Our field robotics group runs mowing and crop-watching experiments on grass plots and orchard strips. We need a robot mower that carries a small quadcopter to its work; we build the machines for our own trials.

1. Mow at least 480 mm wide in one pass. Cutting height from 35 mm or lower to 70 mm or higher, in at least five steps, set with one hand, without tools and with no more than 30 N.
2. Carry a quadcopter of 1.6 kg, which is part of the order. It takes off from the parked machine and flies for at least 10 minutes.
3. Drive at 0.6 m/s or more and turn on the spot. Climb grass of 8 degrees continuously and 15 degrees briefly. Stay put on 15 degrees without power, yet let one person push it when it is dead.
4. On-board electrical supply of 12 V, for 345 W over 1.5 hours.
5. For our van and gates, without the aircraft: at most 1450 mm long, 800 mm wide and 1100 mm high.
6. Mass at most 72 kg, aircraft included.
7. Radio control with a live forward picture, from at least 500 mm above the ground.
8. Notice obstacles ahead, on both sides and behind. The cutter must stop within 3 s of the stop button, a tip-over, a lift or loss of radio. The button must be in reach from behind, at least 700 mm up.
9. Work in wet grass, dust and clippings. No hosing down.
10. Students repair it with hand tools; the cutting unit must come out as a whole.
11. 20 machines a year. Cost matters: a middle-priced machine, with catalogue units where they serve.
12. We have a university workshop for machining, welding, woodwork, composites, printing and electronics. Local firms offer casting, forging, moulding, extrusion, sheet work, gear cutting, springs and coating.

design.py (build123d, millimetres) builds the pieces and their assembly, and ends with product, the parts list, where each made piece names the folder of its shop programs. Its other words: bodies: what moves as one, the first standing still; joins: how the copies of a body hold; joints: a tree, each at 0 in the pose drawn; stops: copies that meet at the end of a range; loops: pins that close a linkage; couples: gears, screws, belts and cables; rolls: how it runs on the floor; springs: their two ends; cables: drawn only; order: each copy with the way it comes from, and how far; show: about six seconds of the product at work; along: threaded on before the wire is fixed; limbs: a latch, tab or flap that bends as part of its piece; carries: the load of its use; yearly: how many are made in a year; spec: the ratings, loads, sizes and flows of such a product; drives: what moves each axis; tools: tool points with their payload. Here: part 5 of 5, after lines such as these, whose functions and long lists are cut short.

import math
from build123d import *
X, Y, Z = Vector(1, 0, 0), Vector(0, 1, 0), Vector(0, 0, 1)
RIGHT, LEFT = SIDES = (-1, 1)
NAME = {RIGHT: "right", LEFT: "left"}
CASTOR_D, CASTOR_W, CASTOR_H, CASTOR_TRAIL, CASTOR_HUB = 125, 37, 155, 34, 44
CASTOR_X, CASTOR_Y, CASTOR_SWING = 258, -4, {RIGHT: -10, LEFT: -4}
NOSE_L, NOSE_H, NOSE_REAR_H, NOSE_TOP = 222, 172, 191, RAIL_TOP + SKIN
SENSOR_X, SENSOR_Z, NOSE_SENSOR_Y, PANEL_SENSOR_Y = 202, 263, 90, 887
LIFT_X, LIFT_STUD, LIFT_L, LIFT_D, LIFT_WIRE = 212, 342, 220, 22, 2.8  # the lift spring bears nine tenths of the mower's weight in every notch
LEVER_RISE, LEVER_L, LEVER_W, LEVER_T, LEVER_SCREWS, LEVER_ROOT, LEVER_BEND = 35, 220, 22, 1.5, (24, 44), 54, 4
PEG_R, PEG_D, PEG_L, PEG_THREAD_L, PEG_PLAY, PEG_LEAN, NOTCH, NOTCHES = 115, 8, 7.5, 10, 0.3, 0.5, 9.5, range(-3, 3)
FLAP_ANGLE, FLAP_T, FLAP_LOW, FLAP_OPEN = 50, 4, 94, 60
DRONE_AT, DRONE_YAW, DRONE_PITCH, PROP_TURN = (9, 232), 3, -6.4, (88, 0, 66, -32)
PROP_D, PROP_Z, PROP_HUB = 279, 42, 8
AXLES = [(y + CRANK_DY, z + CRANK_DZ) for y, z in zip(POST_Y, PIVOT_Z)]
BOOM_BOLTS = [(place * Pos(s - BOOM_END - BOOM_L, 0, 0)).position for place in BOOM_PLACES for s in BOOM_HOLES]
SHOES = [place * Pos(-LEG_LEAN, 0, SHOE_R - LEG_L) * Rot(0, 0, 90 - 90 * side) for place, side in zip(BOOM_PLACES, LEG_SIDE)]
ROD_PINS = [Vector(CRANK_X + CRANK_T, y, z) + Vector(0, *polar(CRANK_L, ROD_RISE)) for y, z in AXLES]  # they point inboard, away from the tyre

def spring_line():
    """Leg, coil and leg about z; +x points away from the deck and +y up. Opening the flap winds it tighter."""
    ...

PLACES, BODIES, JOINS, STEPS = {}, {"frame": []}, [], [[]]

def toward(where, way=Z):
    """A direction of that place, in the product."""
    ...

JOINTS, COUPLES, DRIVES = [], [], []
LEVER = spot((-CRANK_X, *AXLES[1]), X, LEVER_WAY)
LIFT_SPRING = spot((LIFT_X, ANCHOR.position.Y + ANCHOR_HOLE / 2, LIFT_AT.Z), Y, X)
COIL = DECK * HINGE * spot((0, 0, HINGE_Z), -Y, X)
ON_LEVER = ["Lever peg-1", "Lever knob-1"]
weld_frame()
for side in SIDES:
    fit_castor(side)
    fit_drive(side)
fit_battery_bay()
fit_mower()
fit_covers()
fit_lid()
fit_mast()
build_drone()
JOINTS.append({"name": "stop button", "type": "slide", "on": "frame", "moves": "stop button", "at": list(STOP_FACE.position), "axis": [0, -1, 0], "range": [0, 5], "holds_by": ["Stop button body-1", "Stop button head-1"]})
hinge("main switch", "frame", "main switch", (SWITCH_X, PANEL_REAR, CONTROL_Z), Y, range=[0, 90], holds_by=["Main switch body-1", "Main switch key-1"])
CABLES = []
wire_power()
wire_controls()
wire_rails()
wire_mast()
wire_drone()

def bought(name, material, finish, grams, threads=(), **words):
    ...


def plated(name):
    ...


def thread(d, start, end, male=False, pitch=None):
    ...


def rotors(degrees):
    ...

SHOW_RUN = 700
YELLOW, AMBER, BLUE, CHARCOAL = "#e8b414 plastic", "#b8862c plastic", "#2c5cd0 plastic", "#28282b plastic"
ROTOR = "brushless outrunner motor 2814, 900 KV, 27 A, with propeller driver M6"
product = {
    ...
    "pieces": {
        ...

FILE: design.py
        "Rotor can": bought(ROTOR, "steel", "#55585c paint", 28),
        "Rotor cap": bought(ROTOR, "aluminium", "#d88c1c paint", 12),
        "Rotor shaft": bought(ROTOR, "aluminium", "aluminium", 7, [thread(6, (0, 0, PROP_Z), (0, 0, PROP_Z + PROP_HUB + 8), True)]),
        "Spinner": bought("spinner lock nut M6 with nylon insert", "aluminium", "aluminium", 4, [thread(6, (0, 0, 0), (0, 0, 10))]),
        "Left propeller": bought("propeller 11 x 4.7, anticlockwise", "PA6-GF30", BLUE, 13),
        "Right propeller": bought("propeller 11 x 4.7, clockwise", "PA6-GF30", BLUE, 13),
        "Speed controller": bought("brushless speed controller 30 A, 11.1 V, with 5 V output", "FR4 in shrink sleeve", YELLOW, 25),
        "Boom tie": bought("cable tie 2.5 x 100", "PA6", "white plastic", 0.3, flexible=True),
        "Leg tie": bought("cable tie 3.6 x 150", "PA6", "white plastic", 0.5, flexible=True),
        "Controller tie": bought("cable tie 3.6 x 150", "PA6", "black plastic", 0.5, flexible=True),
        "Spare plug": bought("two-pole plug on its lead", "PA6", "white plastic", 0.6),
        "Pack strap": bought("releasable cable tie 7.6 x 300", "PA6", "white plastic", 3, flexible=True),
        "Flight pack": bought("lithium polymer battery 11.1 V 5 Ah 25 C with protection, thermistor and keyed plug", "lithium polymer", "#c9a55c plastic", 390),
        "Power module": bought("power distribution board 120 A with keyed socket", "FR4", "#8c1c28 plastic", 20),
        "Video unit": bought("video unit with heat sink, 12 V 4 W", "aluminium", "black anodised", 60),
        "Flight controller": bought("flight controller 5 V 1 W, holes 45", "FR4", "black plastic", 22),
        "Flight receiver": bought("control receiver 2.4 GHz, 5 V 0.2 W, 6 channels", "ABS", "#d8c8b0 plastic", 10),
        "Standoff M3x10": bought("brass pillar M3 x 10, tapped at both ends", "brass", "brass", 1.8, [thread(3, (0, 0, z), (0, 0, 5)) for z in (0, 10)]),
        "Standoff M3x20": bought("brass pillar M3 x 20, tapped at both ends", "brass", "brass", 3.5, [thread(3, (0, 0, z), (0, 0, 10)) for z in (0, 20)]),
        "Standoff M3x30": bought("brass pillar M3 x 30, tapped at both ends", "brass", "brass", 5.3, [thread(3, (0, 0, z), (0, 0, 15)) for z in (0, 30)]),
        "Button screw M3x6": plated("ISO7380 M3x6"),
        "Button screw M3x12": plated("ISO7380 M3x12"),
        "Button screw M4x8": plated("ISO7380 M4x8"),
        "Button screw M4x10": plated("ISO7380 M4x10"),
        "Button screw M5x8": plated("ISO7380 M5x8"),
        "Button screw M5x10": plated("ISO7380 M5x10"),
        "Button screw M5x12": plated("ISO7380 M5x12"),
        "Button screw M5x16": plated("ISO7380 M5x16"),
        "Button screw M5x30": plated("ISO7380 M5x30"),
        "Button screw M5x35": plated("ISO7380 M5x35"),
        "Button screw M6x16": plated("ISO7380 M6x16"),
        "Button screw M6x20": plated("ISO7380 M6x20"),
        "Cap screw M3x8": {"bought": "ISO4762 M3x8"},
        "Cap screw M3x25": {"bought": "ISO4762 M3x25"},
        "Cap screw M6x12": plated("ISO4762 M6x12"),
        "Cap screw M6x16": plated("ISO4762 M6x16"),
        "Cap screw M6x20": plated("ISO4762 M6x20"),
        "Cap screw M6x30": plated("ISO4762 M6x30"),
        "Hex bolt M8x20": plated("ISO4017 M8x20"),
        "Hex bolt M8x30": plated("ISO4017 M8x30"),
        "Lock nut M3": plated("ISO10511 M3"),
        "Lock nut M5": plated("ISO7040 M5"),
        "Lock nut M6": plated("ISO7040 M6"),
        "Lock nut M8": plated("ISO7040 M8"),
        "Lock nut M12": plated("ISO7040 M12"),
        "Dome nut M8": plated("DIN1587 M8"),
        "Nut M6": plated("ISO4032 M6"),
        "Thin nut M6": plated("ISO4035 M6"),
        "Washer M8": plated("ISO7089 M8"),
        "Washer M6": plated("ISO7089 M6"),
        "Washer M5": plated("ISO7089 M5"),
        "Washer M4": plated("ISO7089 M4"),
        "Wave washer M5": {"bought": "DIN137 M5"},
        "Set screw M5x6": {"bought": "ISO4026 M5x6"},
        "Tapping screw": plated("TAPPING 2.9x6.5"),
        "Tapping screw 2.9x9.5": plated("TAPPING 2.9x9.5"),
        "Battery rod": plated("ROD M6x192"),
    },
    "bodies": BODIES,
    "joins": JOINS,
    "joints": JOINTS,
    "springs": [{"copy": "Flap spring-1", "from": ["deck", list((COIL * Pos(spring_line()[0] @ 0)).position)], "to": ["flap", list((COIL * Pos(spring_line()[2] @ 1)).position)]},
                {"copy": "Lift spring-1", "from": ["deck", list(LIFT_SPRING.position)], "to": ["tie rod", list(LIFT_SPRING.position + Y * LIFT_L)]}],
    "stops": [{"joint": "flap", "at": FLAP_OPEN, "between": ["Discharge flap-1", "Flap bracket-1"]}],
    "loops": [{"between": ["front crank", "deck"], "at": [0, *AXLES[0]], "axis": [1, 0, 0]}, {"between": ["front crank", "tie rod"], "at": list(ROD_PINS[0]), "axis": [1, 0, 0]}],
    "couples": COUPLES,
    "limbs": [{"name": "lever", "of": "Height lever-1", "box": [[LEVER_ROOT, -LEVER_W, -1], [LEVER_L + 1, LEVER_W, LEVER_T + 1]],
               "at": list((LEVER * Pos(LEVER_ROOT, 0, LEVER_T / 2)).position), "axis": list(toward(LEVER, Y)), "range": [0, LEVER_BEND], "with": ON_LEVER}],
    "rolls": {"along": [0, -1, 0], "wheels": [["right wheel", "Tyre-1"], ["left wheel", "Tyre-2"]]},
    "drives": DRIVES,
    "tools": [{"on": "Nose cover-1", "at": [DRONE_AT[0], NOSE_SENSOR_Y, NOSE_TOP], "payload_kg": 1.6}],
    # Rail 12 V, 29 A rated and 51 A peak: two 24 Ah batteries in parallel (614 Wh), 40 A slow fuse, main switch, contactor, driver board; 6 mm2 leads, also to the fuse box.
    # Charger: a 10 A fuse ahead of the main switch, 2.5 mm2 and a keyed socket, whose third pole tells the controller to keep drives and blade off.
    # Rail 12 V, 3.2 A: a 5 A fuse behind the main switch, 1.25 mm2 to the controller board; feeds coil, wheel brakes, the solenoid's hold coil, video sender and camera.
    # Rail 5 V, 0.5 A: the controller board's regulator; feeds controller, encoders, range sensors, current limiter, receiver and satellite module, and 3.3 V for the motion sensor.
    # Each wheel motor (13 A, 23 A peak): a bridge of four MOSFETs on the driver board, two 2.5 mm2 leads. Shunts and a comparator chop it at 24 A; the controller reads current and heat, and holds the mean to 13 A.
    # Each wheel brake (0.5 A): held off by a transistor on the controller board, through a two-core lead, or by its hand lever.
    # Each encoder and each of the ten range sensors (two ahead, four aside, two behind, two at the ground): a four-core lead to its own keyed socket on the controller board.
    # Stop button: by one of the mast's cables. One contact feeds contactor coil, precharge, wheel brakes and hold coil, each with its transistor; the other is an input.
    # Contactor: the controller precharges the bridges before it closes, and reads their volts to find a welded contact.
    # Blade: the solenoid holds the engine's flywheel brake off by a Bowden cable; without current the brake closes and earths the ignition. It does not hang on the contactor, so the engine is started with the wheels dead and braked.
    # Hold coil (0.8 A): through stop button, the controller's blade output and the tilt switch in series. Pull coil (30 A, at rest only): the timer gives it 0.5 s, by a slow 10 A fuse and 2.5 mm2.
    # The controller drops blade and drives on a tilt or knock (its motion sensor), a lift (the ground sensors), an obstacle (range sensors, wheel current) or the loss of radio.
    # Mast: the other cable goes to the receiver, and on to satellite module and video sender; each of the three has its antenna outside, and the camera's lead goes to the video sender.
    # Quadcopter rail 11.1 V, 108 A peak: pack, power module, four 30 A speed controllers, three phases each; the red wires of their three-wire leads feed 5 V to flight controller and receiver.
    "cables": CABLES,
    "order": STEPS[0],
    "show": [
        {"move": {**rotors(720), "take off": 300}, "seconds": 1.4},
        {"move": {**rotors(840), "lever": LEVER_BEND}, "seconds": 0.2},
        {"move": {**rotors(1260), "height": -2 * NOTCH, "pan": -25, "tilt": 12}, "seconds": 0.8},
        {"move": {**rotors(1380), "lever": 0}, "seconds": 0.2},
        {"move": {**rotors(1740), "throttle": 25, "blade": 360, **{f"{NAME[s]} swivel": 90 - CASTOR_SWING[s] for s in SIDES}}, "seconds": 0.7},
        {"move": {**rotors(3180), "blade": 2520, "roll": SHOW_RUN, **{f"{NAME[s]} castor wheel": -math.degrees(2 * SHOW_RUN / CASTOR_D) for s in SIDES}}, "seconds": 2.7, "steady": True}],
    "carries": [{"on": ["Nose cover-1"], "newtons": 16}],
    "spec": {"grams": 72000, "volts": 12, "watts": 345, "run_hours": 1.5},
}
